Subject: Six-rotor crop sprayer

We run spraying crews for orchards, rice and vegetable growers on plots too small or too wet for a tractor. We need a battery-powered hexacopter that sprays crops, and we expect to take 200 a year.

It must carry 20 kg of liquid and fly for 12 minutes on one charge, spraying one tankful in that flight. The outer spray points should be at least 2 m apart. At 3 bar the tank should empty in no more than 8 minutes. For gusts, we want full-throttle lift of at least 1.75 times the take-off weight.

Our crews already charge 22.2 V, 22 Ah lithium polymer packs, 200 x 88 x 62 mm and 2.65 kg each. Two of these must power the machine, and swapping them must need no tools.

Two people lift it from the van, so with packs fitted and the tank empty it must stay under 25 kg. Ready to fly, it may be 2.6 m across. For the road it must fit a load bay 2.6 m long, 1.25 m wide and 0.7 m high. One person should be able to pack it down without tools.

It works outdoors in the wet, among fertiliser and pesticide, and winters in sheds at down to -20 °C. A hard level landing at 3 g with a full tank must not break or bend anything.

We understand that your shop prints, welds, bends, turns and mills, and that you have suppliers for castings, forgings, plastic and rubber mouldings, extrusions, composite stock, springs, gears, circuit boards and drone electronics.

---

## What 44 kg asks of six rotors

I allow 24.2 kg for the empty machine, so take-off is 44.2 kg, or 434 N. Each rotor hovers at 434 / 6 = 72 N. The structure is sized for 137 N per rotor, 1.9 times that.

The load cases are:
- full throttle at one rotor: 135 N up, taken as 137 N
- 3 g landing: 44.2 × 9.81 × 3 / 4 = 325 N per leg
- liquid, tank and packs hanging from the frame: about 275 N, and 825 N in the 3 g landing

## Choices that set the layout

| Question | Chosen | Rejected, and why |
|---|---|---|
| Propeller | 736 mm, motors 800 from the centre | 610 mm: hover power rises by 736/610, or 21%. 820 mm: with the same tip gap it spans 2,588 mm and uses up the 2.6 m limit |
| Packs | in series, 44.4 V | parallel: hover current doubles from 127 to 254 A, and heating in the main lead rises fourfold |
| Fold | sideways, 110° | downwards: the motors of the two side arms would land on the spray boom |
| Fold lock | hook lever and thumb nut | sliding collar: 0.1 mm of play over 40 mm moves the rotor 0.9 mm |

Two hexagonal plates, 448 across the flats and 32 apart, clamp the six arms. Tank and packs hang below them; the avionics sit on top under a canopy. The packs lie in the 81.5 mm gap between tank roof and lower plate and slide out sideways.

The plates are 2.5 mm 6061, because the speed controllers lie on the lower one and shed their heat into it. Carbon laminate would save about 0.5 kg a plate but conducts heat poorly.

## Rotor: need against supply

Ideal hover power is 72^1.5 / √(2 × 1.2 × 0.425) = about 605 W per rotor. I estimate 940 W electrical.

| | Needed | Motor gives |
|---|---|---|
| Hover, 2,840 rpm | 2.8 N m, at the rear 3.0 | 3.5 N m rated |
| Full throttle, 3,840 rpm | 5.1 N m | 6.5 N m peak |
| Speed at 44.4 V | 3,840 rpm | 4,440 rpm unloaded (100 rpm/V) |

The liquid's centre is 47 mm behind the frame's, so with a full tank the rear rotors hover at about 3.0 N m. A stator 20 mm long is rated at only 2.8. One of 25 mm gives 2.8 × 25 / 20 = 3.5 N m and adds about 0.1 kg a motor.

The drive is direct. Two sealed 6901 bearings stand 30 mm apart between centres. Lift pulls a circlip against the lower bearing, which seats on a shoulder. The magnet ring is pressed 0.08 mm tight on the aluminium cap. Cooling by 40 K to -20 °C takes about 0.04 mm of that and the cap's tolerance up to 0.02, so it stays tight only if the ring's bore is less than 0.02 mm oversize. That limit must be agreed with the motor's supplier.

Rigid propellers would stick out 368 mm past the folded motors' axes, so the blades pivot. Each pulls about 1.9 kN at full throttle. A steel sleeve sunk in hub and bar takes that pull, and the M5 screw only clamps.

## An arm that folds and has to carry 50 N m

At the root clamp's edge the arm sees 137 × 0.573 = 79 N m. A 28 x 24 tube has a section modulus of 992 mm³, so the stress is 79 MPa. Carbon tube saves about 0.6 kg over aluminium of the same size across six arms.

The fold is 368 mm from the rotor and sees 50 N m. The joint faces press at their upper rim, 16 to 18 mm above the pivot's and latch's pull, which totals about 3 kN. The latch takes about 1.6 kN, hence hardened steel. Its notch is a cam that draws the faces shut, and the nut's collar then stops it lifting. Whether hinge lugs, stud and the tubes' rivet holes bear these loads flight after flight isn't shown yet: work out their fatigue and load-test an arm before release.

Rivets and pins clock the arm tubes, so no rotor axis relies on friction alone.

## Legs, boom and tank

The legs hold the nozzle tips 100 mm above the ground, so that only a tilt of 7° sets one down. On legs 80 mm shorter 1.4° would do it.

The legs splay 18°. On slippery ground at 3 g, an untied foot would bend its socket with 325 N × 169 mm = 55 N m, all of it carried by the 2.5 mm plate. A cross brace at 180 mm height takes most of the spread, which is 18% more than on the shorter legs.

Four bought nozzles at 435 and 1,150 mm each side give 4 × 0.76 = 3.04 l/min. The pump gives 5 l/min; its relief valve opens at 5 bar, half the hoses' rating.

The tank hangs on four posts. The rear pair stands 12 mm inside the edge of the roof's flat, so that the side walls carry the weight. The threaded inserts are closed and moulded in, so no screw pierces the wall.

## Pieces, materials and processes at 200 a year

| Pieces | Material | Process and what it asks |
|---|---|---|
| Plates, avionics deck | 6061 | laser-cut; flat outlines |
| Root clamps and saddles, nozzle clamps | 6063 | extruded, sawn, drilled; constant section |
| Hinge halves | 7075 | milled; R4.25 corners for an 8 mm cutter |
| Hub, hub bar | 7075 | milled in two set-ups |
| Motor mounts, leg sockets, tees | 6061 | milled; sockets slit for pinch screws |
| Motor base, bell cap and spacer, plate spacers, tank posts | 6061 | turned |
| Antenna mast | 7075 | turned |
| Motor shaft, root sleeve | 303 stainless | turned from bright bar |
| Latch | 420 stainless | laser-cut, bent, recessed, hardened |
| Lock stud | 420 stainless | turned, hardened |
| Blades | PA6-GF30 | injection moulded, one mould per hand; neck cored from below |
| Cable bush | acetal | injection moulded; drafted |
| Canopy | ASA | vacuum-formed; 3° draft |
| Tank | HDPE | rotomoulded; 4 mm wall, R15 corners |
| Battery tray, radar bracket | 5052 | laser-cut, bent |
| Distribution board | FR4 | etched, soldered, coated against wet |

Bought: carbon tubes, motor kits, bearings, speed controllers, avionics, pump, flow meter, nozzles, caps, hoses and fasteners.

## Leads and hoses

The phase leads run inside the arms in an 8 mm sleeve, with slack for the fold; acetal bushes guard the tube ends at hinge and motor mount. Keyed anti-spark plugs join the packs, and a slow 250 A fuse protects the plus lead. The minus lead follows the packs' link and then the plus lead, so that their fields largely cancel at the compass. The suction hose is 12 x 8, the rest 8 x 5.

## Building and servicing it

Motors, arms, propellers, side frames, tank and decks are built on the bench. The lower deck goes on the legs, then the tank, the arms, the upper deck, canopy, nozzles and hoses. Packs and propellers come last.

Two bolts per arm seat on the root clamp itself, in wider holes of the upper plate, so the plate lifts off without freeing the arms. A key reaches the tank's four screws through it.

To pack down, the crew turns the blades back along the arms, loosens each nut two turns, lifts the latch and swings the arm.

## Verdicts and weak spots

| Target | Verdict |
|---|---|
| 20 kg of liquid | To be tested: 20.3 litres calculated to the brim, only 1.5% spare for water, which moulding shrinkage can use up. Measure the first tanks, and enlarge the mould if they hold less than 20 |
| 12 minutes | To be tested: 4.3 kW mean × 0.2 h = 860 of 977 Wh, which leaves only 12%. Hovering full throughout would need 1,128 Wh, so spraying must start at once. At low voltage the flight controller by itself flies it back to firm ground and lands it. That voltage is set with charge left for the way, and tried before a crew flies |
| Spray points 2 m apart | Met: 2.3 m |
| Empty in 8 minutes at 3 bar | 20 / 3.04 = 6.6 minutes; flow to be tested |
| Lift 1.75 × weight | 6 × 135 / 434 = 1.87 calculated; to be tested. It draws about 338 A, over the fuse's 250 A rating, so for seconds only |
| Your packs, no tools | Met for fit and swapping: straps and plugs. I still have to ask which plugs your packs and chargers have; others need changing or an adapter |
| Under 25 kg | To be tested: the pieces add up to 23.6 kg and the leads to about 0.6, or 24.2 in all. Only 0.8 kg is spare, so weigh the first one |
| 2.6 m across | Met: 2,336 mm over the tips |
| Load bay | Met: 2,324 mm boom, under 1,090 mm across the folded arms, 660 mm high |
| Pack down without tools | Met: one person turns blades, thumb nuts and latches by hand and swings one arm at a time |
| Wet, chemicals, -20 °C | Corrosion and cold to be tested |
| 3 g landing | To be tested, above all tank roof, leg sockets and brace. First work out the roof's stress at the posts and the lower plate's bending between posts and legs, both under 825 N |

Weak spot to cure before release:
- Missed: the blade's eye isn't sized for the stress at its bore's rim, the highest in the blade, and a torn rim throws the blade. Work out that stress in damp PA6-GF30, enlarge the eye to suit, and inspect it after spin and endurance tests.

Trade-offs I accept:
- Friction of 1.2 N m holds a folded arm, about 3 N at the motor. For the road, six more battery straps, which aren't in the model yet, must tie each folded arm to the next arm's inner tube.
- The boom does not fold.

Still open:
- It must land level, on firm ground: a tilt of 7° sets a nozzle tip down and could tip it over. Some of your plots are too wet for a tractor, so I must ask whether each has such a spot nearby; if not, the skids need broad feet and the tips more height.

The model below doesn't have the larger eye yet.

design.py (build123d, millimetres) builds the pieces and their assembly, and ends with product, the parts list, where each made piece names the folder of its shop programs. Its other words: bodies: what moves as one, the first standing still; joins: how the copies of a body hold; joints: a tree, each at 0 in the pose drawn; stops: copies that meet at the end of a range; cables: drawn only; order: each copy with the way it comes from, and how far; show: about six seconds of the product at work; yearly: how many are made in a year; spec: the ratings, loads, sizes and flows of such a product; drives: what moves each axis; tools: tool points with their payload; balances: it walks, flies, swims or balances; tolerances: datums, sizes and fits that matter, by piece. Part 1 of 3:

FILE: design.py
"""Six-rotor crop sprayer for 20 kg of liquid: plate frame, folding arms, tank, skids and a four-nozzle boom."""
import math

from build123d import *


UP = (Align.CENTER, Align.CENTER, Align.MIN)
DOWN = (Align.CENTER, Align.CENTER, Align.MAX)
RIGHT = (Align.MIN, Align.CENTER)
SIDES = (-1, 1)
ARMS = range(6)

# Fasteners: pitch, clearance hole. Screws that go into a metal thread are set with medium thread lock; through bolts have lock nuts.
PITCH = {3: 0.5, 4: 0.7, 5: 0.8, 6: 1, 8: 1.25}
CLEAR = {3: 3.4, 4: 4.5, 5: 5.5}

ARM_Z = 550
PLATE_T, PLATE_GAP = 2.5, 32
PLATE_FLAT, PLATE_CORNER, PLATE_ROUND = 224, 243, 8
FLOOR_Z, ROOF_Z = ARM_Z - PLATE_GAP / 2, ARM_Z + PLATE_GAP / 2
UNDER_Z, TOP_Z = FLOOR_Z - PLATE_T, ROOF_Z + PLATE_T
HATCH_D = 148
CLAMP_R, CLAMP_PITCH, CLAMP_Y = 202, 19, 18.5
CLAMP_L, CLAMP_W, CLAMP_SPLIT, CLAMP_HEAD_HOLE = 50, 44, 1, 6.5
PIN_D, ROOT_PIN_L, ROOT_PIN_X, BOOM_PIN_L = 3, 10, -12, 20  # spring pins that clock the arms and keep the booms level
SPACER_R, SPACER_Y, SPACER_D, SPACER_THREAD = 186, 57.5, 8, 10
TIE_HOLES = [(s * 134, 76) for s in SIDES]
WAY_D, FRONT_WAY, REAR_WAY, AERIAL_WAY = 12, (0, -102), (0, 160), (-80, -145)  # cable ways

# Arms: carbon tube 28 x 24
ARM_D, ARM_BORE = 28, 24
ROOT_R, FOLD_R, ROTOR_R = 174, 432, 800
SLEEVE_R, PASSAGE_D = 16, 18
RIVET_D, RIVET_HOLE, RIVET_GRIP, MOUNT_RIVET = 3.2, 3.3, 4.2, -68  # blind rivets clock each sleeve on its tube, and keep it there if a pinch screw slackens
HINGE_RIVET = 24  # under the hinge
BUSH_D, BUSH_BORE, BUSH_L, BUSH_FLANGE_D, BUSH_FLANGE_T, BUSH_EDGE, BUSH_DRAFT = 17.8, 14.8, 13.5, 27.5, 1, 0.6, 0.15
BUSH_GATE_X = 13  # a flat on the flange, so that the gate's scar clears the socket
CORNER_R = 4.25  # inside corners, for an 8 mm cutter
LUG_H, LUG_OUT, LUG_SCREW, SLIT = 6, 8.5, 4.5, 2.5  # pinch lugs: half height, reach and screw past the sleeve

# Folding joint
HINGE_L, COLLAR_L, COLLAR_Y, COLLAR_H = 44, 14, 16.5, 12.5
HINGE_SCREWS = (22, 37)
PIVOT_Y, PIVOT_D, PIVOT_BORE, KNUCKLE_R, KNUCKLE_FLAT = 23.5, 6, 6.03, 6.8, 6.3
NOSE_R, LUG_BACK, FOLD = 10.7, 25.5, 110
TONGUE, FORK_END = 12.4, 16
DISC_D, DISC_BORE, DISC_T, DISC_H = 12.5, 6.2, 0.7, 0.8  # two DIN 2093 discs, 1.0 high when free, press the tongue on the fork with 590 N: a folded arm holds 1.2 N m
FORK = TONGUE + 2 * DISC_H  # the discs lie on top of the tongue
SLIT_END = 16.5
PAD_Y, PAD_H, BLOCK_Y, BLOCK_END = 19, 8, 23, 22
LATCH_X, KNOB_Z, LATCH_OPEN = 8.5, -2, 95
LATCH_T, LATCH_HEAD, LATCH_TAIL, LATCH_BEND, LATCH_RADIUS, LATCH_BORE, LATCH_NOTCH = 4, 33, 19, 20, 6, 8.1, 9.2
LATCH_CAM, LATCH_TAKE_UP, LATCH_BACK, LATCH_BACK_R = 2, 8, (-19.5, 0.5), 12  # the notch's offset, and the degrees that it runs on
LATCH_SINK_D, LATCH_SINK, LATCH_SINK_AT = 16, 1, (-2 * LATCH_X, KNOB_Z + 1)  # the knob's collar stands in this recess, so that the latch cannot lift
LATCH_SHOULDER, LATCH_WAVE = 6, 0.9  # the screw's shoulder, and the room of the wave washer that keeps the open latch up
LATCH_PILOT = LATCH_SHOULDER - LATCH_WAVE - LATCH_T
BLOCK_X = LATCH_X + PAD_H * (1 + math.sin(math.radians(LATCH_OPEN - 90))) / math.cos(math.radians(LATCH_OPEN - 90))
STUD_D, STUD_FIT, STUD_PILOT, STUD_TAIL, STUD_LAND, STUD_END = 8, 7.97, 2, 7.5, 2.8, 15  # its land is sunk in the hinge and takes the latch's pull
RELIEF_D, RELIEF_W = 4.4, 2  # DIN 76 thread relief for M6
KNOB_D, KNOB_H, KNOB_COLLAR, KNOB_SEAT, KNOB_DIMPLE, KNOB_THREAD = 16, 14, 13, 3, 7, 10

# Motor mount
MOUNT_MOUTH, MOUNT_SEAT, MOUNT_DECK, MOUNT_KEEL, MOUNT_EDGE, MOUNT_LUG = -88, -50, 12, -12, 4, 10
MOUNT_PLAN = [(MOUNT_SEAT, SLEEVE_R), (-42, SLEEVE_R), (-18, 28), (7, 28), (26, 17)]
MOUNT_WALL, MOUNT_FLOOR, MOUNT_BOSS, MOUNT_TRAY, MOUNT_SINK = 2.5, 2, 5.2, -42.5, 7.5
MOUNT_SLIT, MOUNT_SCREW_SEAT, DRAIN_D = -56, 5.5, 3.4
MOTOR_PCD = 42

# Motor, heights from the mount's deck
MOTOR_D, BASE_D, BASE_T, BASE_BOSS_D, BASE_BOSS_H = 88, 84, 2.5, 50, 9
BASE_TUBE_D, BASE_H, BASE_PILOT_D, BASE_PILOT_H, BASE_BORE, BASE_EDGE = 36, 36, 31.4, 2, 21.5, 0.4
LEAD_R, LEAD_D, PHASE_D = 33, 13, 8
BEARING_BORE, BEARING_D, BEARING_W, BEARING_SEAT = 12, 24, 6, 23.99  # sealed 6901, the outer ring in an M7 seat
STATOR_D, STATOR_H, SLOTS, POLES, AIR_GAP, END_TURNS = 81, 25, 36, 42, 0.4, 2.5
RING_BORE, RING_FOOT, RING_TOP = 85, 6, 38
CAP_TOP, CAP_FLAT_D, CAP_RIM, CAP_SPIGOT, CAP_BORE, CAP_UNDER, CAP_CONE, CAP_CEILING_D = 48, 66, 40, 34.2, 82, 42, 38, 72
CAP_SPIGOT_D, CAP_EDGE = RING_BORE + 0.08, 0.4  # pressed into the ring with retaining compound; still 0.04 tight at -20 C
WINDOWS, WINDOW_R, WINDOW_W, WINDOW_ARC = 10, 39, 3, 17
SHAFT_END, SHAFT_FIT, SHAFT_PRESS, SHAFT_HEAD_D, SHAFT_HEAD_H, SHAFT_STUB_D = -3.5, 11.985, 12.035, 15.95, 3, 7.95  # it slides through the bearings; s6 in the cap
CLIP_D, CLIP_W, CLIP_T = 11.5, 1.1, 1  # DIN 471 for a 12 shaft
WAVE_H, WAVE_T = 0.8, 0.2  # wave washers as fitted; 1.4 high when free
BELL_SPACER_D, BELL_SPACER_NOSE, BELL_SPACER_BORE, BELL_SPACER_FLANGE = 18, 15, 12.2, 2
BELL_SPACER_H = CAP_UNDER - BASE_H - WAVE_H  # the wave washer on it takes up the stack's tolerance and preloads both bearings

# Propeller, 29 x 13 inch: it lifts 72 N at 2840 rpm, and 135 N at 3840 rpm and 5.1 N m
HUB_PCD, HUB_LOBE_R, HUB_W, HUB_T, HUB_GAP, HUB_BAR_T, HUB_BLOCK, HUB_BORE, HUB_BAR_BORE = 30, 4.5, 22, 7, 11, 3, 15, 16, 8
HUB_CORNER = 3.25
HUB_H = HUB_T + HUB_GAP + HUB_BAR_T
BLADE_X, BLADE_SWING, ROOT_D, ROOT_BORE = 30, 107, 22, 10.1
BLADE_WASHER_T = 0.5  # the nylon washer lies above the root and takes the lift
ROOT_T = HUB_GAP - WAVE_H - BLADE_WASHER_T
BLADE_Z = HUB_T + WAVE_H + ROOT_T / 2
# A blade swings on a steel sleeve that is sunk in hub and bar and takes its 1.9 kN; the screw only clamps the three together
ROOT_SEAT, ROOT_SLEEVE_D, ROOT_SLEEVE_BORE, ROOT_SLEEVE_EDGE, HUB_PILOT, BAR_PILOT, HUB_SINK = 10, 9.97, 5.2, 0.3, 1.5, 1.2, 3
SHANK_L, SHANK_W = 13, 21  # the eye runs on as a shank of its own thickness, which tapers into the airfoil with no step
# Three grooves core the neck from below, and leave four ribs along the pull; they begin outside the wave washer and run out in the hollow face
ROOT_GROOVE_W, ROOT_GROOVE_R, ROOT_GROOVE_DRAFT, ROOT_GROOVE_FLOOR, ROOT_GROOVE_END = 2, 0.8, 2, 1.5, 56
ROOT_GROOVES = [((7.3, 5.8), (8, 1.5)), ((9.5, 0), (0, -0.5)), ((7.3, -5.8), (-9, -3))]  # x and y where each begins; y and z of its floor at the end
ROOT_SLEEVE_L = HUB_PILOT + HUB_GAP + BAR_PILOT
# The middles of the inner sections lie level with the eye's, so that the blade's own pull does not bend the neck
BLADE_ROWS = [  # from the pivot: leading and trailing edge, their heights, thickness, edge land, camber; the outer rows have 2 degrees more pitch than they keep under load
    (0, 10, -10, 0, 0, ROOT_T, ROOT_T, 0), (SHANK_L, SHANK_W / 2, -SHANK_W / 2, 0, 0, ROOT_T, ROOT_T, 0), (26, 13, -15, 1.8, -2, 8.4, 6, 0.3),
    (45, 17, -30, 5.5, -7.5, 5.7, 2, 1.8), (80, 20, -43, 7, -14.5, 5.2, 1, 3.6), (120, 21, -44, 7, -13.5, 4.7, 1, 4),
    (190, 19, -35, 6, -8, 3.9, 1, 3.5), (260, 15, -24, 5.2, -3.6, 3, 1, 2.5), (322, 11, -14, 4.4, -0.4, 2.2, 1, 1.4),
    (338, 5, -9, 3.8, 1.3, 1.7, 1, 0.6)]
BLADE_STATIONS = 27
ROTOR_ANGLES = (89, 150, 29, 89, 151, 22)

# Canopy
CANOPY_Y, CANOPY_WALL, CANOPY_DRAFT, CANOPY_ROUND = -20, 1.7, 3, 4
CANOPY_HALF, CANOPY_EAVES, CANOPY_CROWN = 106, 70, 92
PLINTH_H, PLINTH = 22, [(147, 32), (102, 104)]
RIM = [(157, 37), (109, 116)]
RIM_T, RIM_SCREW = 1.35, (129.5, 70.5)  # the rim's thickness after forming
RIM_WASHER_T = 0.5

# Landing gear and boom: carbon tubes, outside and bore
LEG_D, LEG_BORE, SKID_D, SKID_BORE, BOOM_D, BOOM_BORE = 22, 19, 18, 15, 16, 13
TEE_WALL, TEE_SEAT, TEE_DEPTH, TEE_SLIT, TEE_SCREW = 2.5, 3, 26, 1.5, 5
SAW_D, SAW_NECK, SAW_RUN = 32, 7, 12
SKID_X, SKID_Z, SKID_L, LEG_Y, SPLAY = 331, SKID_D / 2 + TEE_WALL, 690, 105, 18
RAIL_Z, BOOM_Y, BRACE_Y, BOOM_END, NOZZLE_X = 180, 35, -30, 1162, (435, 1150)  # the nozzle tips stand 100 above the ground
RAIL_X = SKID_X - (RAIL_Z - SKID_Z) * math.tan(math.radians(SPLAY))
LEG_TOP_X = SKID_X - (UNDER_Z - SKID_Z) * math.tan(math.radians(SPLAY))
LEG_SPAN = (UNDER_Z - SKID_Z) / math.cos(math.radians(SPLAY))
SOCKET_HEAD, SOCKET_DEPTH, SOCKET_L, SOCKET_W, SOCKET_SCREW, SOCKET_THREAD = 19, 30, 46, 30, (16.5, 9), 8
HANGER_L, HANGER_W, HANGER_H, HANGER_Y, HANGER_THREAD = 22, 30, 10.5, 11.5, 10
BARB_Z, BARB_L, COLLET_L, VALVE_Z, TIP_Z = -24, 36, 14, -48, -62
HOSE_D, HOSE_BORE, SUCTION_D, SUCTION_BORE, HOSE_GRIP, TEE_X, TEE_ARM = 8, 5, 12, 8, 12, 215, 21

# Tank, 20.3 litres to the brim: corners of the core that is rounded by TANK_R, right side
TANK_R, TANK_WALL, TANK_TOP = 15, 4, 450
TANK_ROOF, TANK_WAIST, TANK_BELLY, TANK_SUMP, TANK_BACK = TANK_TOP - TANK_R, 366, 255, 235, 136
TANK_FRONT = [(142, -148, TANK_WAIST), (102, -22, TANK_BELLY)]
TANK_REAR = [(36, 312, TANK_ROOF), (102, TANK_BACK, TANK_BELLY)]
TANK_CORNERS = [(159, -152, TANK_ROOF), (159, TANK_BACK, TANK_ROOF), (142, TANK_BACK, TANK_WAIST), (40, 40, TANK_SUMP), (40, 104, TANK_SUMP), *TANK_FRONT, *TANK_REAR]
NECK_Y, NECK_D, NECK_TOP, NECK_BLEND, NECK_MOUTH = 270, 72, 516, 5, 50
VENT_D = 3  # in the filler cap: the pump's full flow does not draw the roof in
CAP_DEPTH, CAP_PITCH, CAP_RIDGE, CAP_START, CAP_PLAY = 15, 6, 1.6, 5, 0.3  # the moulded threads of neck and spout
GASKET_T, GASKET_SEAT, FILLER_GASKET_BORE, OUTLET_GASKET_BORE = 2, 1.6, 58, 21  # free and squeezed
SPOUT_Y, SPOUT_D, SPOUT_END, SPOUT_MOUTH, OUTLET_DROP = 72, 32, 198, 20, 16
INSERT_HEAD, INSERT_L, INSERT_THREAD, INSERT_SIZES = 1.5, 11, 10, {5: (13, 8), 6: (16, 9)}  # by thread: across head and body
INSERT_MOUTH, WAIST_D, WAIST_SPAN = 1.2, 6.6, (5, 8)  # the mouth clears a stud's run-out; the wall grows into the waist of the M5 inserts
ANCHOR_D, ANCHOR_T, ANCHOR_DEPTH = 22, 2, 7.5  # a flange on the M6 inserts spreads the tank's weight over a wide ring of wall
FRONT_POST, POST_D, POST_FOOT_D, POST_FOOT_H, POST_STUD, POST_THREAD = (55, -138), 10, 16, 3, 9.5, 12
REAR_POST = (135, 150)  # at the roof's edge beside a corner, so that the tank hangs by its side walls
POST_L = UNDER_Z - TANK_TOP - INSERT_HEAD
WIDE_PLAY, NEAR_PLAY = 2, 1  # each way, in the slots over inserts that stand far apart and near together
PUMP_DOWN, PUMP_FEET, PUMP_AXIS, PUMP_PORT = 170, (33, 22), 30, (36, 62)
METER_AT, METER_EARS, METER_AXIS, METER_PORT, METER_ELBOW = (60, 55), 28, 15, 32, 44

# Batteries
PACK_L, PACK_W, PACK_H = 200, 88, 62
TRAY_T, TRAY_SCREW, TRAY_LIP, TRAY_RADIUS = 1.5, (92, 79), 11, 2
TRAY_ROOM, TRAY_LIP_L = (208, 188), (140, 70)  # between the lips, for packs up to 206 x 93; the lengths of the end and side lips
TRAY_SLOT, TRAY_SLOT_PITCH, TRAY_SLOTS = (56, 8), 18, 9
TRAY_Z = TANK_TOP + INSERT_HEAD
PACK_PAD, PACK_LIFT = 4, 6.5  # the pad keeps the packs above the screws' heads
PACK_Z = TRAY_Z + TRAY_T + PACK_PAD
STRAP_X, STRAP_W, STRAP_T = 72, 25, 1.2
INLETS = [(160, s * 55) for s in SIDES]  # at the packs' ends, far from the filler; both have plus toward +y
INLET_CUT, INLET_KEY, INLET_ROUND, INLET_SCREW, INLET_POLE, INLET_BELOW, INLET_DEPTH, PLUG_L = (18, 34), 5, 2.5, 22, 8, PLATE_T + 5, 12, 24
MAIN_Y = INLETS[1][1] + INLET_POLE
FUSE_AT, FUSE_L, FUSE_SCREW = (96, MAIN_Y), 52, 18
LEAD_CLAMP_AT, MINUS_Y = (118, -24), 40  # the minus lead follows the packs' link and then the plus lead, so that their fields cancel at the compass
LEAD_H, BATTERY_LEAD_D = 25, 10

BOARD_FLAT, BOARD_T, BOARD_POST, BOARD_SCREW_R = 54, 2, 8, 53
BOARD_SCREW_ANGLES = (0, 120, 240)
BOARD_Z = FLOOR_Z + BOARD_POST
XT60_R, XT60_PINS, XT60_POLE, PUMP_FEED, MODULE_FEED = 42, 44, 3.6, (-12, 26), (-30, 8)
XT60_ANGLES = [60 * k + 30 for k in ARMS]  # between the controllers, so that each plug has room and its leads have slack
BATTERY_PADS, BATTERY_HOLE = [(8, s * 14) for s in SIDES], 8.4  # minus, plus
CABLE_LUG_T, CABLE_LUG_TUBE, CABLE_LUG_REACH, CABLE_LUG_ANGLES = 2, 9, 27, (40, 60)
TERMINAL_H = LEAD_H - CABLE_LUG_TUBE / 2 - BOARD_POST - BOARD_T
PLUG_GRIP = 0.06
ESC_R, ESC_L, ESC_W, ESC_H, ESC_SCREW = 134, 66, 32, 16, 24  # bedded on the lower plate with thermal paste
DECK_L, DECK_W, DAMPER_AT, DAMPER_H, DAMPER_HOLE = 180, 96, (80, 38), 15, 8
DECK_Z = TOP_Z + DAMPER_H
MODULE_X, TAPE_T = 52, 2
MAST_Y, MAST_H, MAST_D, MAST_FOOT_D, MAST_FOOT_H, MAST_TAPER, MAST_SOCKET = -214, 38, 5, 8, 16, 5, 8
RADIO_AT, RADIO_L = (199, 61), 44
RADAR_X, RADAR_Y, RADAR_Z, RADAR_W, RADAR_SCREW, RADAR_SCREW_Z = 20, -248, 517, 72, 14, -2
BRACKET_Y, BRACKET_W, BRACKET_T, BRACKET_RADIUS, BRACKET_DROP, BRACKET_END = -210, 46, 3, 3, 22.5, 8


def polar(r, degrees, y=0):
    a = math.radians(degrees)
    return (r * math.cos(a) - y * math.sin(a), r * math.sin(a) + y * math.cos(a))


def four(x, y, y0=0):
    return [(i * x, y0 + j * y) for i in SIDES for j in SIDES]


def mirrored(corners):
    """An outline that is the same in all four quarters."""
    half = [*corners, *((-x, y) for x, y in corners[::-1])]
    return half + [(-x, -y) for x, y in half]


def on_circle(sketch, r):
    """The corners where a lug leaves its sleeve."""
    return [v for v in sketch.vertices() if abs(math.hypot(v.X, v.Y) - r) < 1e-4 and abs(v.Y) > 1e-4]


CLAMP_HOLES = [(i * CLAMP_PITCH, s * CLAMP_Y) for i in (-1, 0, 1) for s in SIDES]
CLAMP_BOLTS = [polar(CLAMP_R + x, 60 * k, y) for k in ARMS for x, y in CLAMP_HOLES if x]
ARM_BOLTS = [polar(CLAMP_R, 60 * k, s * CLAMP_Y) for k in ARMS for s in SIDES]  # these hold the arms while the upper plate is off
ROOT_PINS = [polar(CLAMP_R + ROOT_PIN_X, 60 * k) for k in ARMS]
EDGE_SPACERS = [polar(SPACER_R, 60 * k, s * SPACER_Y) for k in ARMS for s in SIDES]
RIM_SPACERS = four(*RIM_SCREW, CANOPY_Y)
SPACERS = EDGE_SPACERS + RIM_SPACERS
LEGS = [(s, j) for s in SIDES for j in SIDES]
LEG_SCREWS = [(s * LEG_TOP_X + x, j * LEG_Y + y) for s, j in LEGS for x, y in four(*SOCKET_SCREW)]
POSTS = [(s * x, y) for s in SIDES for x, y in (FRONT_POST, REAR_POST)]
BOARD_SCREWS = [polar(BOARD_SCREW_R, a) for a in BOARD_SCREW_ANGLES]
ESC_SCREWS = [polar(ESC_R + s * ESC_SCREW, 60 * k) for k in ARMS for s in SIDES]
INLET_SCREWS = [(x, y + s * INLET_SCREW) for x, y in INLETS for s in SIDES]
FUSE_SCREWS = [(FUSE_AT[0] + s * FUSE_SCREW, FUSE_AT[1]) for s in SIDES]
UNIT_SCREWS = [*ESC_SCREWS, *INLET_SCREWS, *FUSE_SCREWS, LEAD_CLAMP_AT]
BRACKET_SCREWS = [(RADAR_X + s * RADAR_SCREW, BRACKET_Y) for s in SIDES]
DAMPERS = four(*DAMPER_AT, CANOPY_Y)
MOTOR_SCREWS = [polar(MOTOR_PCD / 2, 45 + 90 * i) for i in range(4)]
HUB_SCREWS = [polar(HUB_PCD / 2, 45 + 90 * i) for i in range(4)]
TRAY_SLOT_AT = [((i - (TRAY_SLOTS - 1) / 2) * TRAY_SLOT_PITCH, s * PACK_W / 2) for i in range(TRAY_SLOTS) for s in SIDES]
UPPER_HOLES = {CLEAR[3]: [*CLAMP_BOLTS, *SPACERS, *TIE_HOLES, (0, MAST_Y)], CLAMP_HEAD_HOLE: ARM_BOLTS, DAMPER_HOLE: DAMPERS, WAY_D: [FRONT_WAY, AERIAL_WAY], HATCH_D: [(0, 0)],
               CLEAR[5]: POSTS}  # a key reaches the tank's four screws through these
LOWER_HOLES = {PIN_D: ROOT_PINS, CLEAR[3]: [*CLAMP_BOLTS, *SPACERS, *BOARD_SCREWS, *UNIT_SCREWS, *BRACKET_SCREWS], CLEAR[4]: LEG_SCREWS, WAY_D: [FRONT_WAY, REAR_WAY]}


# ---------------------------------------------------------------- centre frame
def inlet_section(inset=0):
    """The battery socket's window. Its two cut corners key the socket in the plate, and the plug in the socket."""
    x, y = (size / 2 for size in INLET_CUT)
    with BuildSketch() as section:
        Polygon((x, y), (-x, y), (-x, INLET_KEY - y), (INLET_KEY - x, -y), (x - INLET_KEY, -y), (x, INLET_KEY - y), align=None)
        fillet(section.vertices(), INLET_ROUND)
        if inset:
            offset(amount=-inset)
    return section.sketch


def tank_slots(places, play):
    """Slots for the screws into the tank. They point at the middle of their pattern, about which the tank shrinks and swells, and so still locate it."""
    with BuildSketch() as slots:
        for x, y in places:
            with Locations((x, y)):
                SlotCenterToCenter(2 * play, CLEAR[5], rotation=math.degrees(math.atan2(y, x)))
    return slots.sketch


def frame_plate(holes, windows=(), slots=None):
    with BuildPart() as plate:
        with BuildSketch() as outline:
            RegularPolygon(PLATE_FLAT, 6, major_radius=False)
            RegularPolygon(PLATE_CORNER, 6, major_radius=False, rotation=30, mode=Mode.INTERSECT)
            fillet(outline.vertices(), PLATE_ROUND)
            for d, places in holes.items():
                with Locations(*places):
                    Circle(d / 2, mode=Mode.SUBTRACT)
            for place in windows:
                with Locations(place):
                    add(inlet_section(), mode=Mode.SUBTRACT)
            if slots:
                add(slots, mode=Mode.SUBTRACT)
        extrude(amount=PLATE_T)
    return plate.part


def make_upper_plate():
    return frame_plate(UPPER_HOLES)


def make_lower_plate():
    return frame_plate(LOWER_HOLES, INLETS, tank_slots(POSTS, WIDE_PLAY))


def make_avionics_deck():
    with BuildPart() as deck:
        with BuildSketch():
            RectangleRounded(DECK_L, DECK_W, 10)
            with Locations(*four(*DAMPER_AT)):
                Circle(DAMPER_HOLE / 2, mode=Mode.SUBTRACT)
        extrude(amount=PLATE_T)
    return deck.part


def saddle_section(width, height, tube):
    """Half of a split clamp, as extruded: the tube's axis at the origin."""
    with BuildSketch() as section:
        with Locations((0, (height + CLAMP_SPLIT / 2) / 2)):
            RectangleRounded(width, height - CLAMP_SPLIT / 2, 1)
        Circle(tube / 2, mode=Mode.SUBTRACT)
    return section.sketch


def saddle(section, length, holes, d=CLEAR[3]):
    with BuildPart() as half:
        with BuildSketch(Plane.YZ):
            add(section)
        extrude(amount=length / 2, both=True)
        with Locations(*holes):
            Hole(d / 2)
    return half.part


def make_root_clamp():
    return saddle(saddle_section(CLAMP_W, PLATE_GAP / 2, ARM_D), CLAMP_L, CLAMP_HOLES)


def make_root_saddle():
    """The lower half of a root clamp: tapped right through, and pinned to plate and tube."""
    with BuildPart() as half:
        add(saddle(saddle_section(CLAMP_W, PLATE_GAP / 2, ARM_D), CLAMP_L, CLAMP_HOLES, 3))
        with Locations((ROOT_PIN_X, 0)):
            Hole(PIN_D / 2)
    return half.part


def make_nozzle_clamp():
    return saddle(saddle_section(HANGER_W, HANGER_H, BOOM_D), HANGER_L, [(0, s * HANGER_Y) for s in SIDES])


def make_plate_spacer():
    with BuildPart() as spacer:
        Cylinder(SPACER_D / 2, PLATE_GAP, align=UP)
        chamfer(spacer.edges().filter_by(GeomType.CIRCLE), 0.3)
        Cylinder(3 / 2, SPACER_THREAD + 3, align=UP, mode=Mode.SUBTRACT)
        with Locations((0, 0, PLATE_GAP)):
            Hole(3 / 2, SPACER_THREAD + 3)
    return spacer.part


def canopy_body(inset):
    """The solid under the canopy's skin, so far inside it; it reaches below the rim."""
    lean, below = math.tan(math.radians(CANOPY_DRAFT)), 5
    half, rise = CANOPY_HALF - CANOPY_EAVES * lean, CANOPY_CROWN - CANOPY_EAVES
    arch = (half**2 + rise**2) / (2 * rise)
    with BuildPart() as house:
        with BuildSketch(Plane.XY.offset(-below)):
            Rectangle(*[2 * (CANOPY_HALF + below * lean - inset)] * 2)
        extrude(amount=CANOPY_CROWN + 2 * below, taper=CANOPY_DRAFT)
        with Locations((0, 0, CANOPY_CROWN - arch)):
            Cylinder(arch - inset, 4 * CANOPY_HALF, rotation=(0, 90, 0), mode=Mode.INTERSECT)
        fillet([e for e in house.edges() if e.center().Z > 0], CANOPY_ROUND - inset)
    with BuildPart() as plinth:
        with BuildSketch(Plane.XY.offset(-below)):
            Polygon(*mirrored(PLINTH), align=None)
            offset(amount=-inset - 0.01, kind=Kind.INTERSECTION)
        extrude(amount=PLINTH_H + below - inset, taper=CANOPY_DRAFT)
        fillet([e for e in plinth.edges() if e.center().Z > 0], CANOPY_ROUND - inset)
        add(house.part)
    return plinth.part


def make_canopy():
    with BuildPart() as canopy:
        with BuildSketch() as rim:
            Polygon(*mirrored(RIM), align=None)
            fillet(rim.vertices(), CANOPY_ROUND)
        extrude(amount=RIM_T)
        add(canopy_body(0))
        add(canopy_body(CANOPY_WALL), mode=Mode.SUBTRACT)
        split(bisect_by=Plane.XY)
        with Locations(*four(*RIM_SCREW)):
            Cylinder(CLEAR[4] / 2, 2 * CANOPY_WALL, align=UP, mode=Mode.SUBTRACT)
    return canopy.part


def make_antenna_mast():
    with BuildPart() as mast:
        with BuildSketch(Plane.XZ):
            Polygon((0, 0), (MAST_FOOT_D / 2, 0), (MAST_FOOT_D / 2, MAST_FOOT_H), (MAST_D / 2, MAST_FOOT_H + MAST_TAPER), (MAST_D / 2, MAST_H + MAST_SOCKET - 0.4),
                    (MAST_D / 2 - 0.4, MAST_H + MAST_SOCKET), (0, MAST_H + MAST_SOCKET), align=None)
        revolve(axis=Axis.Z)
        Cylinder(3 / 2, SPACER_THREAD + 3, align=UP, mode=Mode.SUBTRACT)
    return mast.part


def make_radar_bracket():
    """Its top at z = 0 and the radar's seat at y = 0."""
    reach = BRACKET_Y - RADAR_Y
    with BuildPart() as bracket:
        with BuildSketch(Plane.YZ) as side:
            Polygon((0, 0), (0, -BRACKET_DROP), (BRACKET_T, -BRACKET_DROP), (BRACKET_T, -BRACKET_T), (reach + BRACKET_END, -BRACKET_T), (reach + BRACKET_END, 0), align=None)
            fillet(side.vertices().sort_by_distance((BRACKET_T, -BRACKET_T))[0], BRACKET_RADIUS)
            fillet(side.vertices().sort_by_distance((0, 0))[0], BRACKET_RADIUS + BRACKET_T)
        extrude(amount=BRACKET_W / 2, both=True)
        with Locations(*[(s * RADAR_SCREW, reach) for s in SIDES]):
            Hole(CLEAR[3] / 2)
        with Locations(Plane.XZ), Locations(*[(s * RADAR_SCREW, RADAR_Z + RADAR_SCREW_Z - UNDER_Z) for s in SIDES]):
            Hole(CLEAR[3] / 2)
    return bracket.part


# ---------------------------------------------------------------- folding joint
def sleeve_section(r, lug_at=0, block=False):
    """A tube socket seen from its mouth, with the pinch lug toward lug_at."""
    with BuildSketch() as section:
        Circle(r)
        Rectangle(r + LUG_OUT, 2 * LUG_H, align=RIGHT)
        if block:
            Rectangle(BLOCK_Y, 2 * PAD_H, rotation=180, align=RIGHT)
        fillet(on_circle(section, r), CORNER_R)
    return section.sketch.rotate(Axis.Z, lug_at)


def knuckle_plan(side):
    """The pointed lug round the pivot; the corner of its nose meets the other half's collar at the full fold."""
    nose = 180 + math.degrees(math.asin((PIVOT_Y - COLLAR_Y) / NOSE_R)) - FOLD
    flank = nose + math.degrees(math.acos(KNUCKLE_R / NOSE_R))
    flat = 180 + math.degrees(math.asin(KNUCKLE_FLAT / KNUCKLE_R))
    at = lambda r, a: (side * polar(r, a)[0], PIVOT_Y + polar(r, a)[1])
    with BuildSketch() as plan:
        with BuildLine():
            Polyline(at(KNUCKLE_R, flat), (0, PIVOT_Y - KNUCKLE_FLAT), (0, COLLAR_Y), (side * COLLAR_L, COLLAR_Y), (side * COLLAR_L, LUG_BACK),
                     at(NOSE_R, 180 - nose), at(NOSE_R, nose), at(KNUCKLE_R, flank))
            ThreePointArc(at(KNUCKLE_R, flank), at(KNUCKLE_R, (flank + flat) / 2), at(KNUCKLE_R, flat))
        make_face()
    return plan.sketch


def hinge_half(side):
    """The joint's face at x = 0; side 1 is the outer half with the tongue, -1 the inner half with the fork."""
    with BuildPart() as half:
        with BuildSketch(Plane.YZ) as collar:
            Circle(SLEEVE_R)
            Rectangle(COLLAR_Y, 2 * COLLAR_H, align=RIGHT)
            Rectangle(PAD_Y, 2 * PAD_H, rotation=180, align=RIGHT)
            fillet(on_circle(collar, SLEEVE_R), CORNER_R)
        extrude(amount=side * COLLAR_L)
        with BuildSketch(Plane.YZ.offset(side * COLLAR_L)):
            add(sleeve_section(SLEEVE_R))
        extrude(amount=side * (HINGE_L - COLLAR_L))
        if side > 0:  # the block that stops the open latch
            with BuildSketch(Plane.YZ.offset(COLLAR_L)):
                add(sleeve_section(SLEEVE_R, block=True))
            extrude(amount=BLOCK_END - COLLAR_L)
            with Locations((BLOCK_X, -PAD_Y, 0)):
                Box(HINGE_L, HINGE_L, HINGE_L, align=(Align.MAX, Align.MAX, Align.CENTER), mode=Mode.SUBTRACT)
        with BuildSketch():
            add(knuckle_plan(side))
        extrude(amount=TONGUE / 2 if side > 0 else COLLAR_H, both=True, dir=(0, 0, 1))
        if side < 0:
            with BuildSketch(Plane.XZ.offset(-COLLAR_Y)):
                with Locations((0, DISC_H)):
                    RectangleRounded(2 * FORK_END, FORK, CORNER_R)
            extrude(amount=-HINGE_L, mode=Mode.SUBTRACT)
        with Locations(Location((side * HINGE_L, 0, 0), (0, side * 90, 0))):
            CounterBoreHole(PASSAGE_D / 2, ARM_D / 2, HINGE_L - COLLAR_L)
            Cone(ARM_D / 2, ARM_D / 2 + 0.5, 0.5, align=DOWN, mode=Mode.SUBTRACT)
        with BuildSketch(Plane.XZ.offset(-ARM_BORE / 2)):
            SlotCenterPoint((side * HINGE_L, 0), (side * SLIT_END, 0), SLIT)
        extrude(amount=-HINGE_L, mode=Mode.SUBTRACT)
        with Locations(*[(side * x, SLEEVE_R + LUG_SCREW) for x in HINGE_SCREWS]):
            Cylinder(CLEAR[3] / 2, COLLAR_H, align=UP, mode=Mode.SUBTRACT)
            Cylinder(3 / 2, COLLAR_H, align=DOWN, mode=Mode.SUBTRACT)
        with Locations((0, PIVOT_Y)):
            Hole(PIVOT_BORE / 2)
        with Locations(Location((side * LATCH_X, -PAD_Y, 0 if side > 0 else KNOB_Z), (90, 0, 0))):
            CounterBoreHole(6 / 2, STUD_D / 2, LATCH_PILOT if side > 0 else STUD_PILOT, PAD_Y)
        with Locations(Location((side * HINGE_RIVET, 0, -SLEEVE_R), (180, 0, 0))):
            Hole(RIVET_HOLE / 2, SLEEVE_R)
    return half.part


def make_inner_hinge():
    return hinge_half(-1)


def make_outer_hinge():
    return hinge_half(1)


def bush_bore():
    """The bush's way, eased at both mouths."""
    r, c = BUSH_BORE / 2, BUSH_EDGE
    return turned((0, -BUSH_FLANGE_T), (r + BUSH_DRAFT + c, -BUSH_FLANGE_T), (r + BUSH_DRAFT, c - BUSH_FLANGE_T), (r, BUSH_L - c), (r + c, BUSH_L), (0, BUSH_L))


def make_cable_bush():
    """It lines the passage behind a tube's seat, and the tube's end holds its flange; the flange's seat at z = 0."""
    with BuildPart() as bush:
        add(turned((0, -BUSH_FLANGE_T), (BUSH_FLANGE_D / 2, -BUSH_FLANGE_T), (BUSH_FLANGE_D / 2, 0), (BUSH_D / 2, 0), (BUSH_D / 2 - BUSH_DRAFT, BUSH_L), (0, BUSH_L)))
        add(bush_bore(), mode=Mode.SUBTRACT)
        split(bisect_by=Plane.YZ.offset(BUSH_GATE_X), keep=Keep.BOTTOM)
    return bush.part


def latch_head():
    """The flat part of the latch, its eye at the origin. The notch lies off centre: its outer flank is a self-locking cam that draws the joint shut on the stud."""
    stud = Vector(-2 * LATCH_X, KNOB_Z)
    centre = stud.normalized().rotate(Axis.Z, 90) * LATCH_CAM
    arm = stud - centre
    with BuildSketch() as head:
        Circle(PAD_H)
        Rectangle(LATCH_HEAD, 2 * PAD_H, rotation=180, align=RIGHT)
        with Locations(LATCH_BACK):
            Circle(LATCH_BACK_R)
        Circle(LATCH_BORE / 2, mode=Mode.SUBTRACT)
        with BuildLine(mode=Mode.PRIVATE) as way:
            CenterArc(centre, arm.length + (STUD_D - LATCH_NOTCH) / 2, math.degrees(math.atan2(arm.Y, arm.X)) - LATCH_TAKE_UP, 55)
        SlotArc(way.edge(), LATCH_NOTCH, mode=Mode.SUBTRACT)
        fillet([v for v in head.vertices() if abs(abs(v.Y) - PAD_H) < 1e-4 and -LATCH_HEAD + 1 < v.X < -1], 1)
    return head.sketch


def latch_tail():
    with BuildSketch() as tail:
        Polygon((0, PAD_H), (-LATCH_TAIL, PAD_H - 2), (-LATCH_TAIL, 2 - PAD_H), (0, -PAD_H), align=None)
        fillet(tail.vertices().group_by(Axis.X)[0], 3)
    return tail.sketch


def make_latch():
    fold = Axis((-LATCH_HEAD, 0, LATCH_T + LATCH_RADIUS), (0, 1, 0))
    with BuildPart() as latch:
        extrude(latch_head(), amount=LATCH_T, dir=(0, 0, 1))
        revolve(latch.faces().sort_by(Axis.X)[0], axis=fold, revolution_arc=LATCH_BEND)
        with BuildSketch(Plane(Face.make_rect(1, 1, Plane((-LATCH_HEAD, 0, 0))).rotate(fold, LATCH_BEND))):
            add(latch_tail())
        extrude(amount=LATCH_T)
        with Locations((*LATCH_SINK_AT, LATCH_T)):
            Hole(LATCH_SINK_D / 2, LATCH_SINK)
    return latch.part


def make_lock_stud():
    """The hinge's pad at z = 0. It is set for good with thread lock, M6 at both ends."""
    r, neck, foot = STUD_FIT / 2, RELIEF_D / 2, -STUD_PILOT - STUD_TAIL
    return turned((0, foot), (2.3, foot), (3, foot + 0.7), (3, -STUD_PILOT - RELIEF_W), (neck, -STUD_PILOT - RELIEF_W), (neck, -STUD_PILOT), (r, -STUD_PILOT),
                  (r, STUD_LAND), (neck, STUD_LAND), (neck, STUD_LAND + RELIEF_W), (3, STUD_LAND + RELIEF_W), (3, STUD_END - 0.7), (2.3, STUD_END), (0, STUD_END))


# ---------------------------------------------------------------- motor and propeller
def mount_plan():
    with BuildSketch() as plan:
        Polygon(*((x, -y) for x, y in MOUNT_PLAN), *MOUNT_PLAN[::-1], align=None)
        fillet([v for v in plan.vertices() if v.X > MOUNT_SEAT + 1], 10)
    return plan.sketch


def mount_tray():
    with BuildSketch() as tray:
        add(mount_plan())
        offset(amount=-MOUNT_WALL)
        with Locations((MOUNT_TRAY, 0)):
            Rectangle(200, 200, align=RIGHT, mode=Mode.INTERSECT)
        for x, y in MOTOR_SCREWS:  # a boss for each screw, tied to the wall; their tips centre the motor
            SlotCenterPoint((x, y + math.copysign(10, y)), (x, y), 2 * MOUNT_BOSS, mode=Mode.SUBTRACT)
        offset(amount=-CORNER_R)
        offset(amount=CORNER_R)
    return tray.sketch


def make_motor_mount():
    """The rotor's axis is z, and the arm comes from -x."""
    with BuildPart() as mount:
        with BuildSketch(Plane.XY.offset(MOUNT_KEEL)):
            add(mount_plan())
        extrude(amount=MOUNT_DECK - MOUNT_KEEL)
        fillet([e for e in mount.edges().group_by(Axis.Z)[0] if e.center().X > MOUNT_SEAT + 1], MOUNT_EDGE)
        with BuildSketch(Plane.YZ.offset(MOUNT_MOUTH)):
            add(sleeve_section(SLEEVE_R, -90))
        extrude(amount=MOUNT_SEAT - MOUNT_MOUTH)
        with Locations((MOUNT_MOUTH + MOUNT_LUG, 0, -SLEEVE_R)):
            Box(100, 100, 20, align=(Align.MIN, Align.CENTER, Align.MAX), mode=Mode.SUBTRACT)
        with BuildSketch(Plane.XY.offset(MOUNT_DECK)):
            add(mount_tray())
        extrude(amount=MOUNT_KEEL + MOUNT_FLOOR - MOUNT_DECK, mode=Mode.SUBTRACT)
        with Locations(Location((MOUNT_MOUTH, 0, 0), (0, -90, 0))):
            CounterBoreHole(PASSAGE_D / 2, ARM_D / 2, MOUNT_SEAT - MOUNT_MOUTH - 2, depth=MOUNT_TRAY - MOUNT_MOUTH + 2)
            Cone(ARM_D / 2, ARM_D / 2 + 0.5, 0.5, align=DOWN, mode=Mode.SUBTRACT)
        with BuildSketch(Plane.XY.offset(-ARM_BORE / 2)):
            SlotCenterPoint((MOUNT_MOUTH, 0), (MOUNT_SLIT, 0), SLIT)
        extrude(amount=-SLEEVE_R, mode=Mode.SUBTRACT)
        with Locations(Location((MOUNT_MOUTH + MOUNT_LUG / 2, 0, -SLEEVE_R - LUG_SCREW), (90, 0, 0))):
            Cylinder(CLEAR[3] / 2, SLEEVE_R, align=UP, mode=Mode.SUBTRACT)
            Cylinder(3 / 2, SLEEVE_R, align=DOWN, mode=Mode.SUBTRACT)
        with Locations(*[Location((x, y, MOUNT_KEEL), (180, 0, 0)) for x, y in MOTOR_SCREWS]):
            CounterBoreHole(CLEAR[4] / 2, MOUNT_SINK / 2, MOUNT_SCREW_SEAT)
        Hole(DRAIN_D / 2)
        with Locations(Location((MOUNT_RIVET, 0, 0), (90, 0, 0))):
            Hole(RIVET_HOLE / 2)
    return mount.part


def turned(*profile):
    """A solid of revolution about z from its corners (r, z)."""
    with BuildPart() as solid:
        with BuildSketch(Plane.XZ):
            Polygon(*profile, align=None)
        revolve(axis=Axis.Z)
    return solid.part


def make_motor_base():
    seat, c = BEARING_SEAT / 2, BASE_EDGE
    with BuildPart() as base:
        add(turned((seat + c, -BASE_PILOT_H), (BASE_PILOT_D / 2 - c, -BASE_PILOT_H), (BASE_PILOT_D / 2, c - BASE_PILOT_H), (BASE_PILOT_D / 2, 0), (BASE_D / 2, 0),
                   (BASE_D / 2, BASE_T), (BASE_BOSS_D / 2, BASE_T), (BASE_BOSS_D / 2, BASE_BOSS_H), (BASE_TUBE_D / 2, BASE_BOSS_H), (BASE_TUBE_D / 2, BASE_H - c),
                   (BASE_TUBE_D / 2 - c, BASE_H), (seat + c, BASE_H), (seat, BASE_H - c), (seat, BASE_H - BEARING_W), (BASE_BORE / 2, BASE_H - BEARING_W),
                   (BASE_BORE / 2, BEARING_W), (seat, BEARING_W), (seat, c - BASE_PILOT_H)))
        with Locations(*MOTOR_SCREWS):
            Hole(4 / 2)
        with PolarLocations(LEAD_R, 6):  # one passes the leads, the others let air in
            Hole(LEAD_D / 2)
    return base.part


def make_bell_cap():
    with BuildPart() as cap:
        add(turned((BEARING_BORE / 2 + 0.4, CAP_TOP), (BEARING_BORE / 2, CAP_TOP - 0.4), (BEARING_BORE / 2, CAP_UNDER), (CAP_CEILING_D / 2, CAP_UNDER), (CAP_BORE / 2, CAP_CONE),
                   (CAP_BORE / 2, CAP_SPIGOT), (CAP_SPIGOT_D / 2 - CAP_EDGE, CAP_SPIGOT), (CAP_SPIGOT_D / 2, CAP_SPIGOT + CAP_EDGE), (CAP_SPIGOT_D / 2, RING_TOP),
                   (MOTOR_D / 2, RING_TOP), (MOTOR_D / 2, CAP_RIM), (CAP_FLAT_D / 2, CAP_TOP)))
        with BuildSketch(Plane.XY.offset(CAP_TOP)):
            with BuildLine(mode=Mode.PRIVATE) as arc:
                CenterArc((0, 0), WINDOW_R, -WINDOW_ARC / 2, WINDOW_ARC)
            with PolarLocations(0, WINDOWS):
                SlotArc(arc.edge(), WINDOW_W)
        extrude(amount=CAP_SPIGOT - CAP_TOP, dir=(0, 0, 1), mode=Mode.SUBTRACT)
        with Locations(*HUB_SCREWS):
            Hole(3 / 2)
    return cap.part


def make_motor_shaft():
    r, top = SHAFT_FIT / 2, CAP_TOP + HUB_H
    return turned((0, SHAFT_END), (r - 0.5, SHAFT_END), (r, SHAFT_END + 0.5), (r, -CLIP_T), (CLIP_D / 2, -CLIP_T), (CLIP_D / 2, CLIP_W - CLIP_T),
                  (r, CLIP_W - CLIP_T), (r, CAP_UNDER - 1), (SHAFT_PRESS / 2, CAP_UNDER), (SHAFT_PRESS / 2, CAP_TOP), (SHAFT_HEAD_D / 2, CAP_TOP),
                  (SHAFT_HEAD_D / 2, CAP_TOP + SHAFT_HEAD_H - 0.5), (SHAFT_HEAD_D / 2 - 0.5, CAP_TOP + SHAFT_HEAD_H), (SHAFT_STUB_D / 2, CAP_TOP + SHAFT_HEAD_H),
                  (SHAFT_STUB_D / 2, top - 0.5), (SHAFT_STUB_D / 2 - 0.5, top), (0, top))


def make_bell_spacer():
    """Its nose stands on the upper bearing's inner ring."""
    step = BELL_SPACER_H - BELL_SPACER_FLANGE
    return turned((BELL_SPACER_BORE / 2, 0), (BELL_SPACER_NOSE / 2, 0), (BELL_SPACER_NOSE / 2, step), (BELL_SPACER_D / 2, step), (BELL_SPACER_D / 2, BELL_SPACER_H), (BELL_SPACER_BORE / 2, BELL_SPACER_H))


def hub_plan(length):
    """The hub seen from above, with a lobe round each screw; length None gives its middle block."""
    with BuildSketch() as plan:
        if length:
            SlotCenterToCenter(length, HUB_W)
        else:
            Rectangle(2 * HUB_SCREWS[0][0], HUB_W)
        with Locations(*HUB_SCREWS):
            Circle(HUB_LOBE_R)
        fillet([v for v in plan.vertices() if abs(v.X) < 2 * HUB_LOBE_R + HUB_SCREWS[0][0] and abs(v.Y) < HUB_W / 2 + 1e-4 and abs(abs(v.Y) - HUB_SCREWS[0][1]) > 1e-4], HUB_CORNER)
    return plan.sketch


def make_hub():
    with BuildPart() as hub:
        extrude(hub_plan(2 * BLADE_X), amount=HUB_T + HUB_GAP, dir=(0, 0, 1))
        with Locations(*[(s * (HUB_BLOCK + BLADE_X), 0, HUB_T) for s in SIDES]):
            Box(2 * BLADE_X, 2 * BLADE_X, HUB_GAP, align=UP, mode=Mode.SUBTRACT)
        Hole(HUB_BORE / 2)
        with Locations(*HUB_SCREWS):
            Hole(CLEAR[3] / 2)
        with Locations(*[(s * BLADE_X, 0) for s in SIDES]):
            Hole(CLEAR[5] / 2)
            Cylinder(ROOT_SEAT / 2, HUB_SINK, align=UP, mode=Mode.SUBTRACT)
            with Locations((0, 0, HUB_T)):
                Cylinder(ROOT_SEAT / 2, HUB_PILOT, align=DOWN, mode=Mode.SUBTRACT)
    return hub.part


def make_hub_bar():
    with BuildPart() as bar:
        extrude(hub_plan(2 * BLADE_X), amount=HUB_BAR_T, dir=(0, 0, 1))
        Hole(HUB_BAR_BORE / 2)
        with Locations(*HUB_SCREWS):
            Hole(CLEAR[3] / 2)
        with Locations(*[(s * BLADE_X, 0) for s in SIDES]):
            Hole(CLEAR[5] / 2)
            Cylinder(ROOT_SEAT / 2, BAR_PILOT, align=UP, mode=Mode.SUBTRACT)
    return bar.part


def make_root_sleeve():
    with BuildPart() as sleeve:
        Cylinder(ROOT_SLEEVE_D / 2, ROOT_SLEEVE_L, align=UP)
        chamfer(sleeve.edges().filter_by(GeomType.CIRCLE), ROOT_SLEEVE_EDGE)
        Hole(ROOT_SLEEVE_BORE / 2)
    return sleeve.part

def blade_stations():
    """The blade's rows at even steps, on curves that pass through the given rows and never overshoot them."""
    steps = [b[0] - a[0] for a, b in zip(BLADE_ROWS, BLADE_ROWS[1:])]
    rates = [[(v - u) / h for u, v in zip(a, b)] for a, b, h in zip(BLADE_ROWS, BLADE_ROWS[1:], steps)]
    slopes = [rates[0], *([2 * p * q / (p + q) if p * q > 0 else 0 for p, q in zip(a, b)] for a, b in zip(rates, rates[1:])), rates[-1]]
    for i in range(BLADE_STATIONS):
        x = BLADE_ROWS[-1][0] * i / (BLADE_STATIONS - 1)
        k = max(n for n in range(len(steps)) if BLADE_ROWS[n][0] <= x)
        t, h = (x - BLADE_ROWS[k][0]) / steps[k], steps[k]
        yield [(1 + 2 * t) * (1 - t)**2 * a + t * (1 - t)**2 * h * p + t * t * (3 - 2 * t) * b + t * t * (t - 1) * h * q
               for a, b, p, q in zip(BLADE_ROWS[k], BLADE_ROWS[k + 1], slopes[k], slopes[k + 1])]


def section_curve(row, side):
    """A curve from the leading to the trailing edge: the arched back (1), the hollow face (-1) or the line between them (0)."""
    x, lead, trail, lead_z, trail_z, thick, land, camber = row
    chord = [0, 0.08, 0.2, 0.35, 0.55, 0.78, 1]
    middle = lambda s: lead_z + (trail_z - lead_z) * s + camber * math.sin(math.pi * s**0.9)
    half = lambda s: (land + (thick - land) * math.sin(math.pi * s**0.7)) / 2
    return Edge.make_spline([Vector(x, lead + (trail - lead) * s, middle(s) + side * half(s)) for s in chord], parameters=chord)


def airfoil(row):
    """One section, with a land at each edge."""
    back, face = section_curve(row, 1), section_curve(row, -1)
    return Wire([back, Edge.make_line(back @ 1, face @ 1), face, Edge.make_line(face @ 0, back @ 0)])


def root_groove(start, end):
    """The mould's rib that forms one groove: drafted, with a rounded crest."""
    start, end = Vector(*start, ROOT_GROOVE_FLOOR), Vector(ROOT_GROOVE_END, *end)
    run = end - start
    with BuildPart() as rib:
        with BuildSketch(Plane((start + end) / 2, x_dir=run, z_dir=run.cross(run.cross(Axis.Z.direction)))):
            SlotCenterToCenter(run.length, ROOT_GROOVE_W)
        extrude(amount=ROOT_T, taper=-ROOT_GROOVE_DRAFT)
        fillet(rib.faces().sort_by(Axis.Z)[-1].edges(), ROOT_GROOVE_R)
    return rib.part


def make_blade_ccw():
    """Its pivot is z."""
    with BuildPart() as whole:
        add(Solid.make_loft([airfoil(row) for row in blade_stations()]))
        split(bisect_by=Plane.YZ.offset(SHANK_L))
        with BuildSketch():  # eye and shank
            with BuildLine():
                eye = CenterArc((0, 0), ROOT_D / 2, 90, 180)
                Polyline(eye @ 1, (SHANK_L, -SHANK_W / 2), (SHANK_L, SHANK_W / 2), eye @ 0)
            make_face()
        extrude(amount=ROOT_T / 2, both=True)
        Hole(ROOT_BORE / 2)
        add([root_groove(*groove) for groove in ROOT_GROOVES], mode=Mode.SUBTRACT)
    return whole.part


def make_blade_cw():
    with BuildPart() as whole:
        add(make_blade_ccw())
        mirror(about=Plane.XZ, mode=Mode.REPLACE)
    return whole.part


# ---------------------------------------------------------------- landing gear
def tube_socket(d, z0, z1, keel=None):
    """A slit socket along z from its seat z0 to its mouth z1, with the pinch lug toward -y; under a short lug it is cut back to the keel."""
    r = d / 2 + TEE_WALL
    with BuildPart() as socket:
        with BuildSketch(Plane.XY.offset(z0)):
            add(sleeve_section(r, -90))
        extrude(amount=z1 - z0)
        if keel:
            with BuildSketch(Plane.YZ):
                with Locations((-keel, z1 - 2 * TEE_SCREW)):
                    RectangleRounded(40, 60, CORNER_R, align=(Align.MAX, Align.MAX))
            extrude(amount=r, both=True, mode=Mode.SUBTRACT)
        with Locations((0, 0, z1)):
            Hole(d / 2)
            Cone(d / 2, d / 2 + 0.5, 0.5, align=DOWN, mode=Mode.SUBTRACT)
        with BuildSketch(Plane.YZ):
            SlotCenterPoint((saw_line(d), z1), (saw_line(d), z1 - SAW_RUN), SAW_D)
        extrude(amount=TEE_SLIT / 2, both=True, mode=Mode.SUBTRACT)
        with Locations(Location((0, -r - LUG_SCREW, z1 - TEE_SCREW), (0, 90, 0))):
            Cylinder(CLEAR[3] / 2, r, align=UP, mode=Mode.SUBTRACT)
            Cylinder(3 / 2, r, align=DOWN, mode=Mode.SUBTRACT)
    return socket.part


def saw_line(d):
    """Where the slitting saw's centre passes, so that it breaks into a bore of d."""
    return -(d / 2 - 1 + SAW_D / 2)


def tee_sizes(run, branch):
    """The seat's height, half the length and half the width of a tee."""
    return run / 2 + TEE_SEAT, branch / 2 + TEE_WALL + 1, max(run, branch) / 2 + TEE_WALL


def tee(run, branch):
    """A pinch ring on a tube along x, and a socket for the tube that leaves it along z."""
    seat, length, width = tee_sizes(run, branch)
    r = run / 2 + TEE_WALL
    with BuildPart() as fitting:
        with BuildSketch(Plane.YZ) as ring:
            Circle(r)
            with Locations((-width, seat)):
                Rectangle(2 * width, seat, align=(Align.MIN, Align.MAX))
            if width > r:
                with BuildLine():
                    flank = math.degrees(math.acos(r / width))
                    Polyline((-width, 0), polar(r, 180 + flank), (0, 0), close=True)
                make_face()
            Rectangle(width + LUG_OUT, 2 * LUG_H, align=RIGHT)
            fillet([v for v in ring.vertices() if abs(math.hypot(v.X, v.Y) - r) < 1e-4 and abs(v.Y + LUG_H) < 1e-4 and v.X > 0], CORNER_R)
            Circle(run / 2, mode=Mode.SUBTRACT)
            Rectangle(2 * width, TEE_SLIT, align=RIGHT, mode=Mode.SUBTRACT)
        extrude(amount=length, both=True)
        with Locations((0, width + LUG_SCREW)):
            Cylinder(CLEAR[3] / 2, seat, align=UP, mode=Mode.SUBTRACT)
            Cylinder(3 / 2, seat, align=DOWN, mode=Mode.SUBTRACT)
        add(tube_socket(branch, seat, seat + TEE_DEPTH, width))
    return fitting.part


def make_skid_tee():
    return tee(SKID_D, LEG_D)


def make_rail_tee():
    return tee(LEG_D, BOOM_D)


def make_boom_tee():
    with BuildPart() as fitting:
        add(tee(BOOM_D, BOOM_D))
        Hole(PIN_D / 2)
    return fitting.part


def socket_face():
    """The leg socket's face against the plate; its z points into the socket."""
    return Plane((0, 0, 0), x_dir=(0, math.cos(math.radians(SPLAY)), -math.sin(math.radians(SPLAY))), z_dir=(0, math.sin(math.radians(SPLAY)), math.cos(math.radians(SPLAY))))


def make_leg_socket():
    """The leg leaves along z; the slanted face passes through the origin, and -y points outboard."""
    slope = math.tan(math.radians(SPLAY)) * SOCKET_L / 2
    with BuildPart() as socket:
        with BuildSketch(Plane.YZ):
            Polygon((-SOCKET_L / 2, slope), (SOCKET_L / 2, -slope), (SOCKET_L / 2, SOCKET_HEAD), (-SOCKET_L / 2, SOCKET_HEAD), align=None)
        extrude(amount=SOCKET_W / 2, both=True)
        add(tube_socket(LEG_D, SOCKET_HEAD, SOCKET_HEAD + SOCKET_DEPTH))
        with Locations(socket_face()), Locations(*four(*SOCKET_SCREW)):
            Cylinder(4 / 2, SOCKET_THREAD + 3, align=UP, mode=Mode.SUBTRACT)
    return socket.part


# ---------------------------------------------------------------- tank
def slope_seat(upper, lower, x, down):
    """A place on a sloping face of the hopper, on the inserts' heads: z points out of the tank and y down the slope."""
    way = Vector(0, lower[1] - upper[1], lower[2] - upper[2]).normalized()
    out = Vector(0, way.Z, -way.Y) * math.copysign(1, way.Y)
    return Plane(Vector(x, *upper[1:]) + way * down + out * (TANK_R + INSERT_HEAD), x_dir=way.cross(out), z_dir=out).location


PUMP, METER = slope_seat(*TANK_REAR, 0, PUMP_DOWN), slope_seat(*TANK_FRONT, *METER_AT)
POST_SEATS = [Pos(x, y, TRAY_Z) for x, y in POSTS]
TRAY_SEATS = [Pos(x, y, TRAY_Z) for x, y in four(*TRAY_SCREW)]
PUMP_SEATS = [PUMP * Pos(x, y) for x, y in four(*PUMP_FEET)]
METER_SEATS = [METER * Pos(0, s * METER_EARS) for s in SIDES]
INSERTS = {5: TRAY_SEATS + PUMP_SEATS + METER_SEATS, 6: POST_SEATS}


def cap_thread(d, start, play=0):
    """One right-handed turn of a tank cap's thread round a neck of d, from this height up; with play, the groove that it runs in."""
    root, crest = d / 2 - 0.5, d / 2 + CAP_RIDGE + play
    with BuildPart() as turn:
        with BuildSketch(Plane.XZ):
            Polygon((root, start - 1.9 - play), (crest, start - 0.6 - play), (crest, start + 0.6 + play), (root, start + 1.9 + play), align=None)
        sweep(path=Helix(CAP_PITCH, CAP_PITCH, d / 2, (0, 0, start)), is_frenet=True)
    return turn.part


def tank_body(inset):
    """The tank as a solid, so far inside its skin."""
    with BuildPart() as body:
        ConvexPolyhedron([(s * x, y, z) for x, y, z in TANK_CORNERS for s in SIDES], align=Align.NONE)
        offset(amount=TANK_R - inset, kind=Kind.ARC)
        for y, d, face, end in ((NECK_Y, NECK_D, TANK_TOP, NECK_TOP), (SPOUT_Y, SPOUT_D, TANK_SUMP - TANK_R, SPOUT_END)):
            way, r, blend = math.copysign(1, end - face), d / 2 - inset, NECK_BLEND + inset
            root = face - way * inset
            with BuildSketch(Plane.XZ.offset(-y)):
                with BuildLine():
                    Polyline((r + blend, root), (r + blend, root - way * 5), (0, root - way * 5), (0, end - way * inset), (r, end - way * inset), (r, root + way * blend))
                    TangentArc((r, root + way * blend), (r + blend, root), tangent=(0, -way))
                make_face()
            revolve(axis=Axis((0, y, 0), (0, 0, 1)))
            if not inset:
                with Locations(Location((0, y, end), (90 - 90 * way, 0, 0))):
                    add(cap_thread(d, -CAP_START - CAP_PITCH))
    return body.part


def insert_section(d):
    """Half of a closed insert that is moulded in, the top of its head at z = 0. Flange or waist shut it in the wall; its knurl is left off"""
    head, body = (size / 2 for size in INSERT_SIZES[d])
    r, (upper, lower) = (ANCHOR_D / 2, (ANCHOR_DEPTH, ANCHOR_DEPTH + ANCHOR_T)) if d == 6 else (WAIST_D / 2, WAIST_SPAN)
    return [(0, -INSERT_L), (body, -INSERT_L), (body, -lower), (r, -lower), (r, -upper), (body, -upper), (body, -INSERT_HEAD), (head, -INSERT_HEAD), (head, 0), (0, 0)]


def insert_boss(d):
    """The wall grows over each insert, so that none of them pierces it."""
    inside = -INSERT_HEAD - TANK_WALL
    steps = [(ANCHOR_D / 2, ANCHOR_DEPTH + ANCHOR_T)] * (d == 6) + [(INSERT_SIZES[d][1] / 2, INSERT_L)]
    with BuildPart() as boss:
        for r, deep in steps:
            with BuildPart() as step:
                with Locations((0, 0, inside)):
                    Cylinder(r + TANK_WALL, deep - INSERT_HEAD, align=DOWN)
                fillet(step.edges().group_by(Axis.Z)[0], TANK_WALL)
        root = steps[0][0] + TANK_WALL
        with Locations((0, 0, inside)):
            Cone(root - 1, root + 3, 4)
    return boss.part


def make_tank():
    with BuildPart() as tank:
        add(tank_body(0))
        add(tank_body(TANK_WALL), mode=Mode.SUBTRACT)
        for y, z, d in ((NECK_Y, NECK_TOP, NECK_MOUTH), (SPOUT_Y, SPOUT_END, SPOUT_MOUTH)):
            with Locations((0, y, z)):
                Cylinder(d / 2, 4 * TANK_WALL, mode=Mode.SUBTRACT)
        for d, seats in INSERTS.items():
            with Locations(*seats):
                add(insert_boss(d))
                add(turned(*insert_section(d)), mode=Mode.SUBTRACT)
    return tank.part
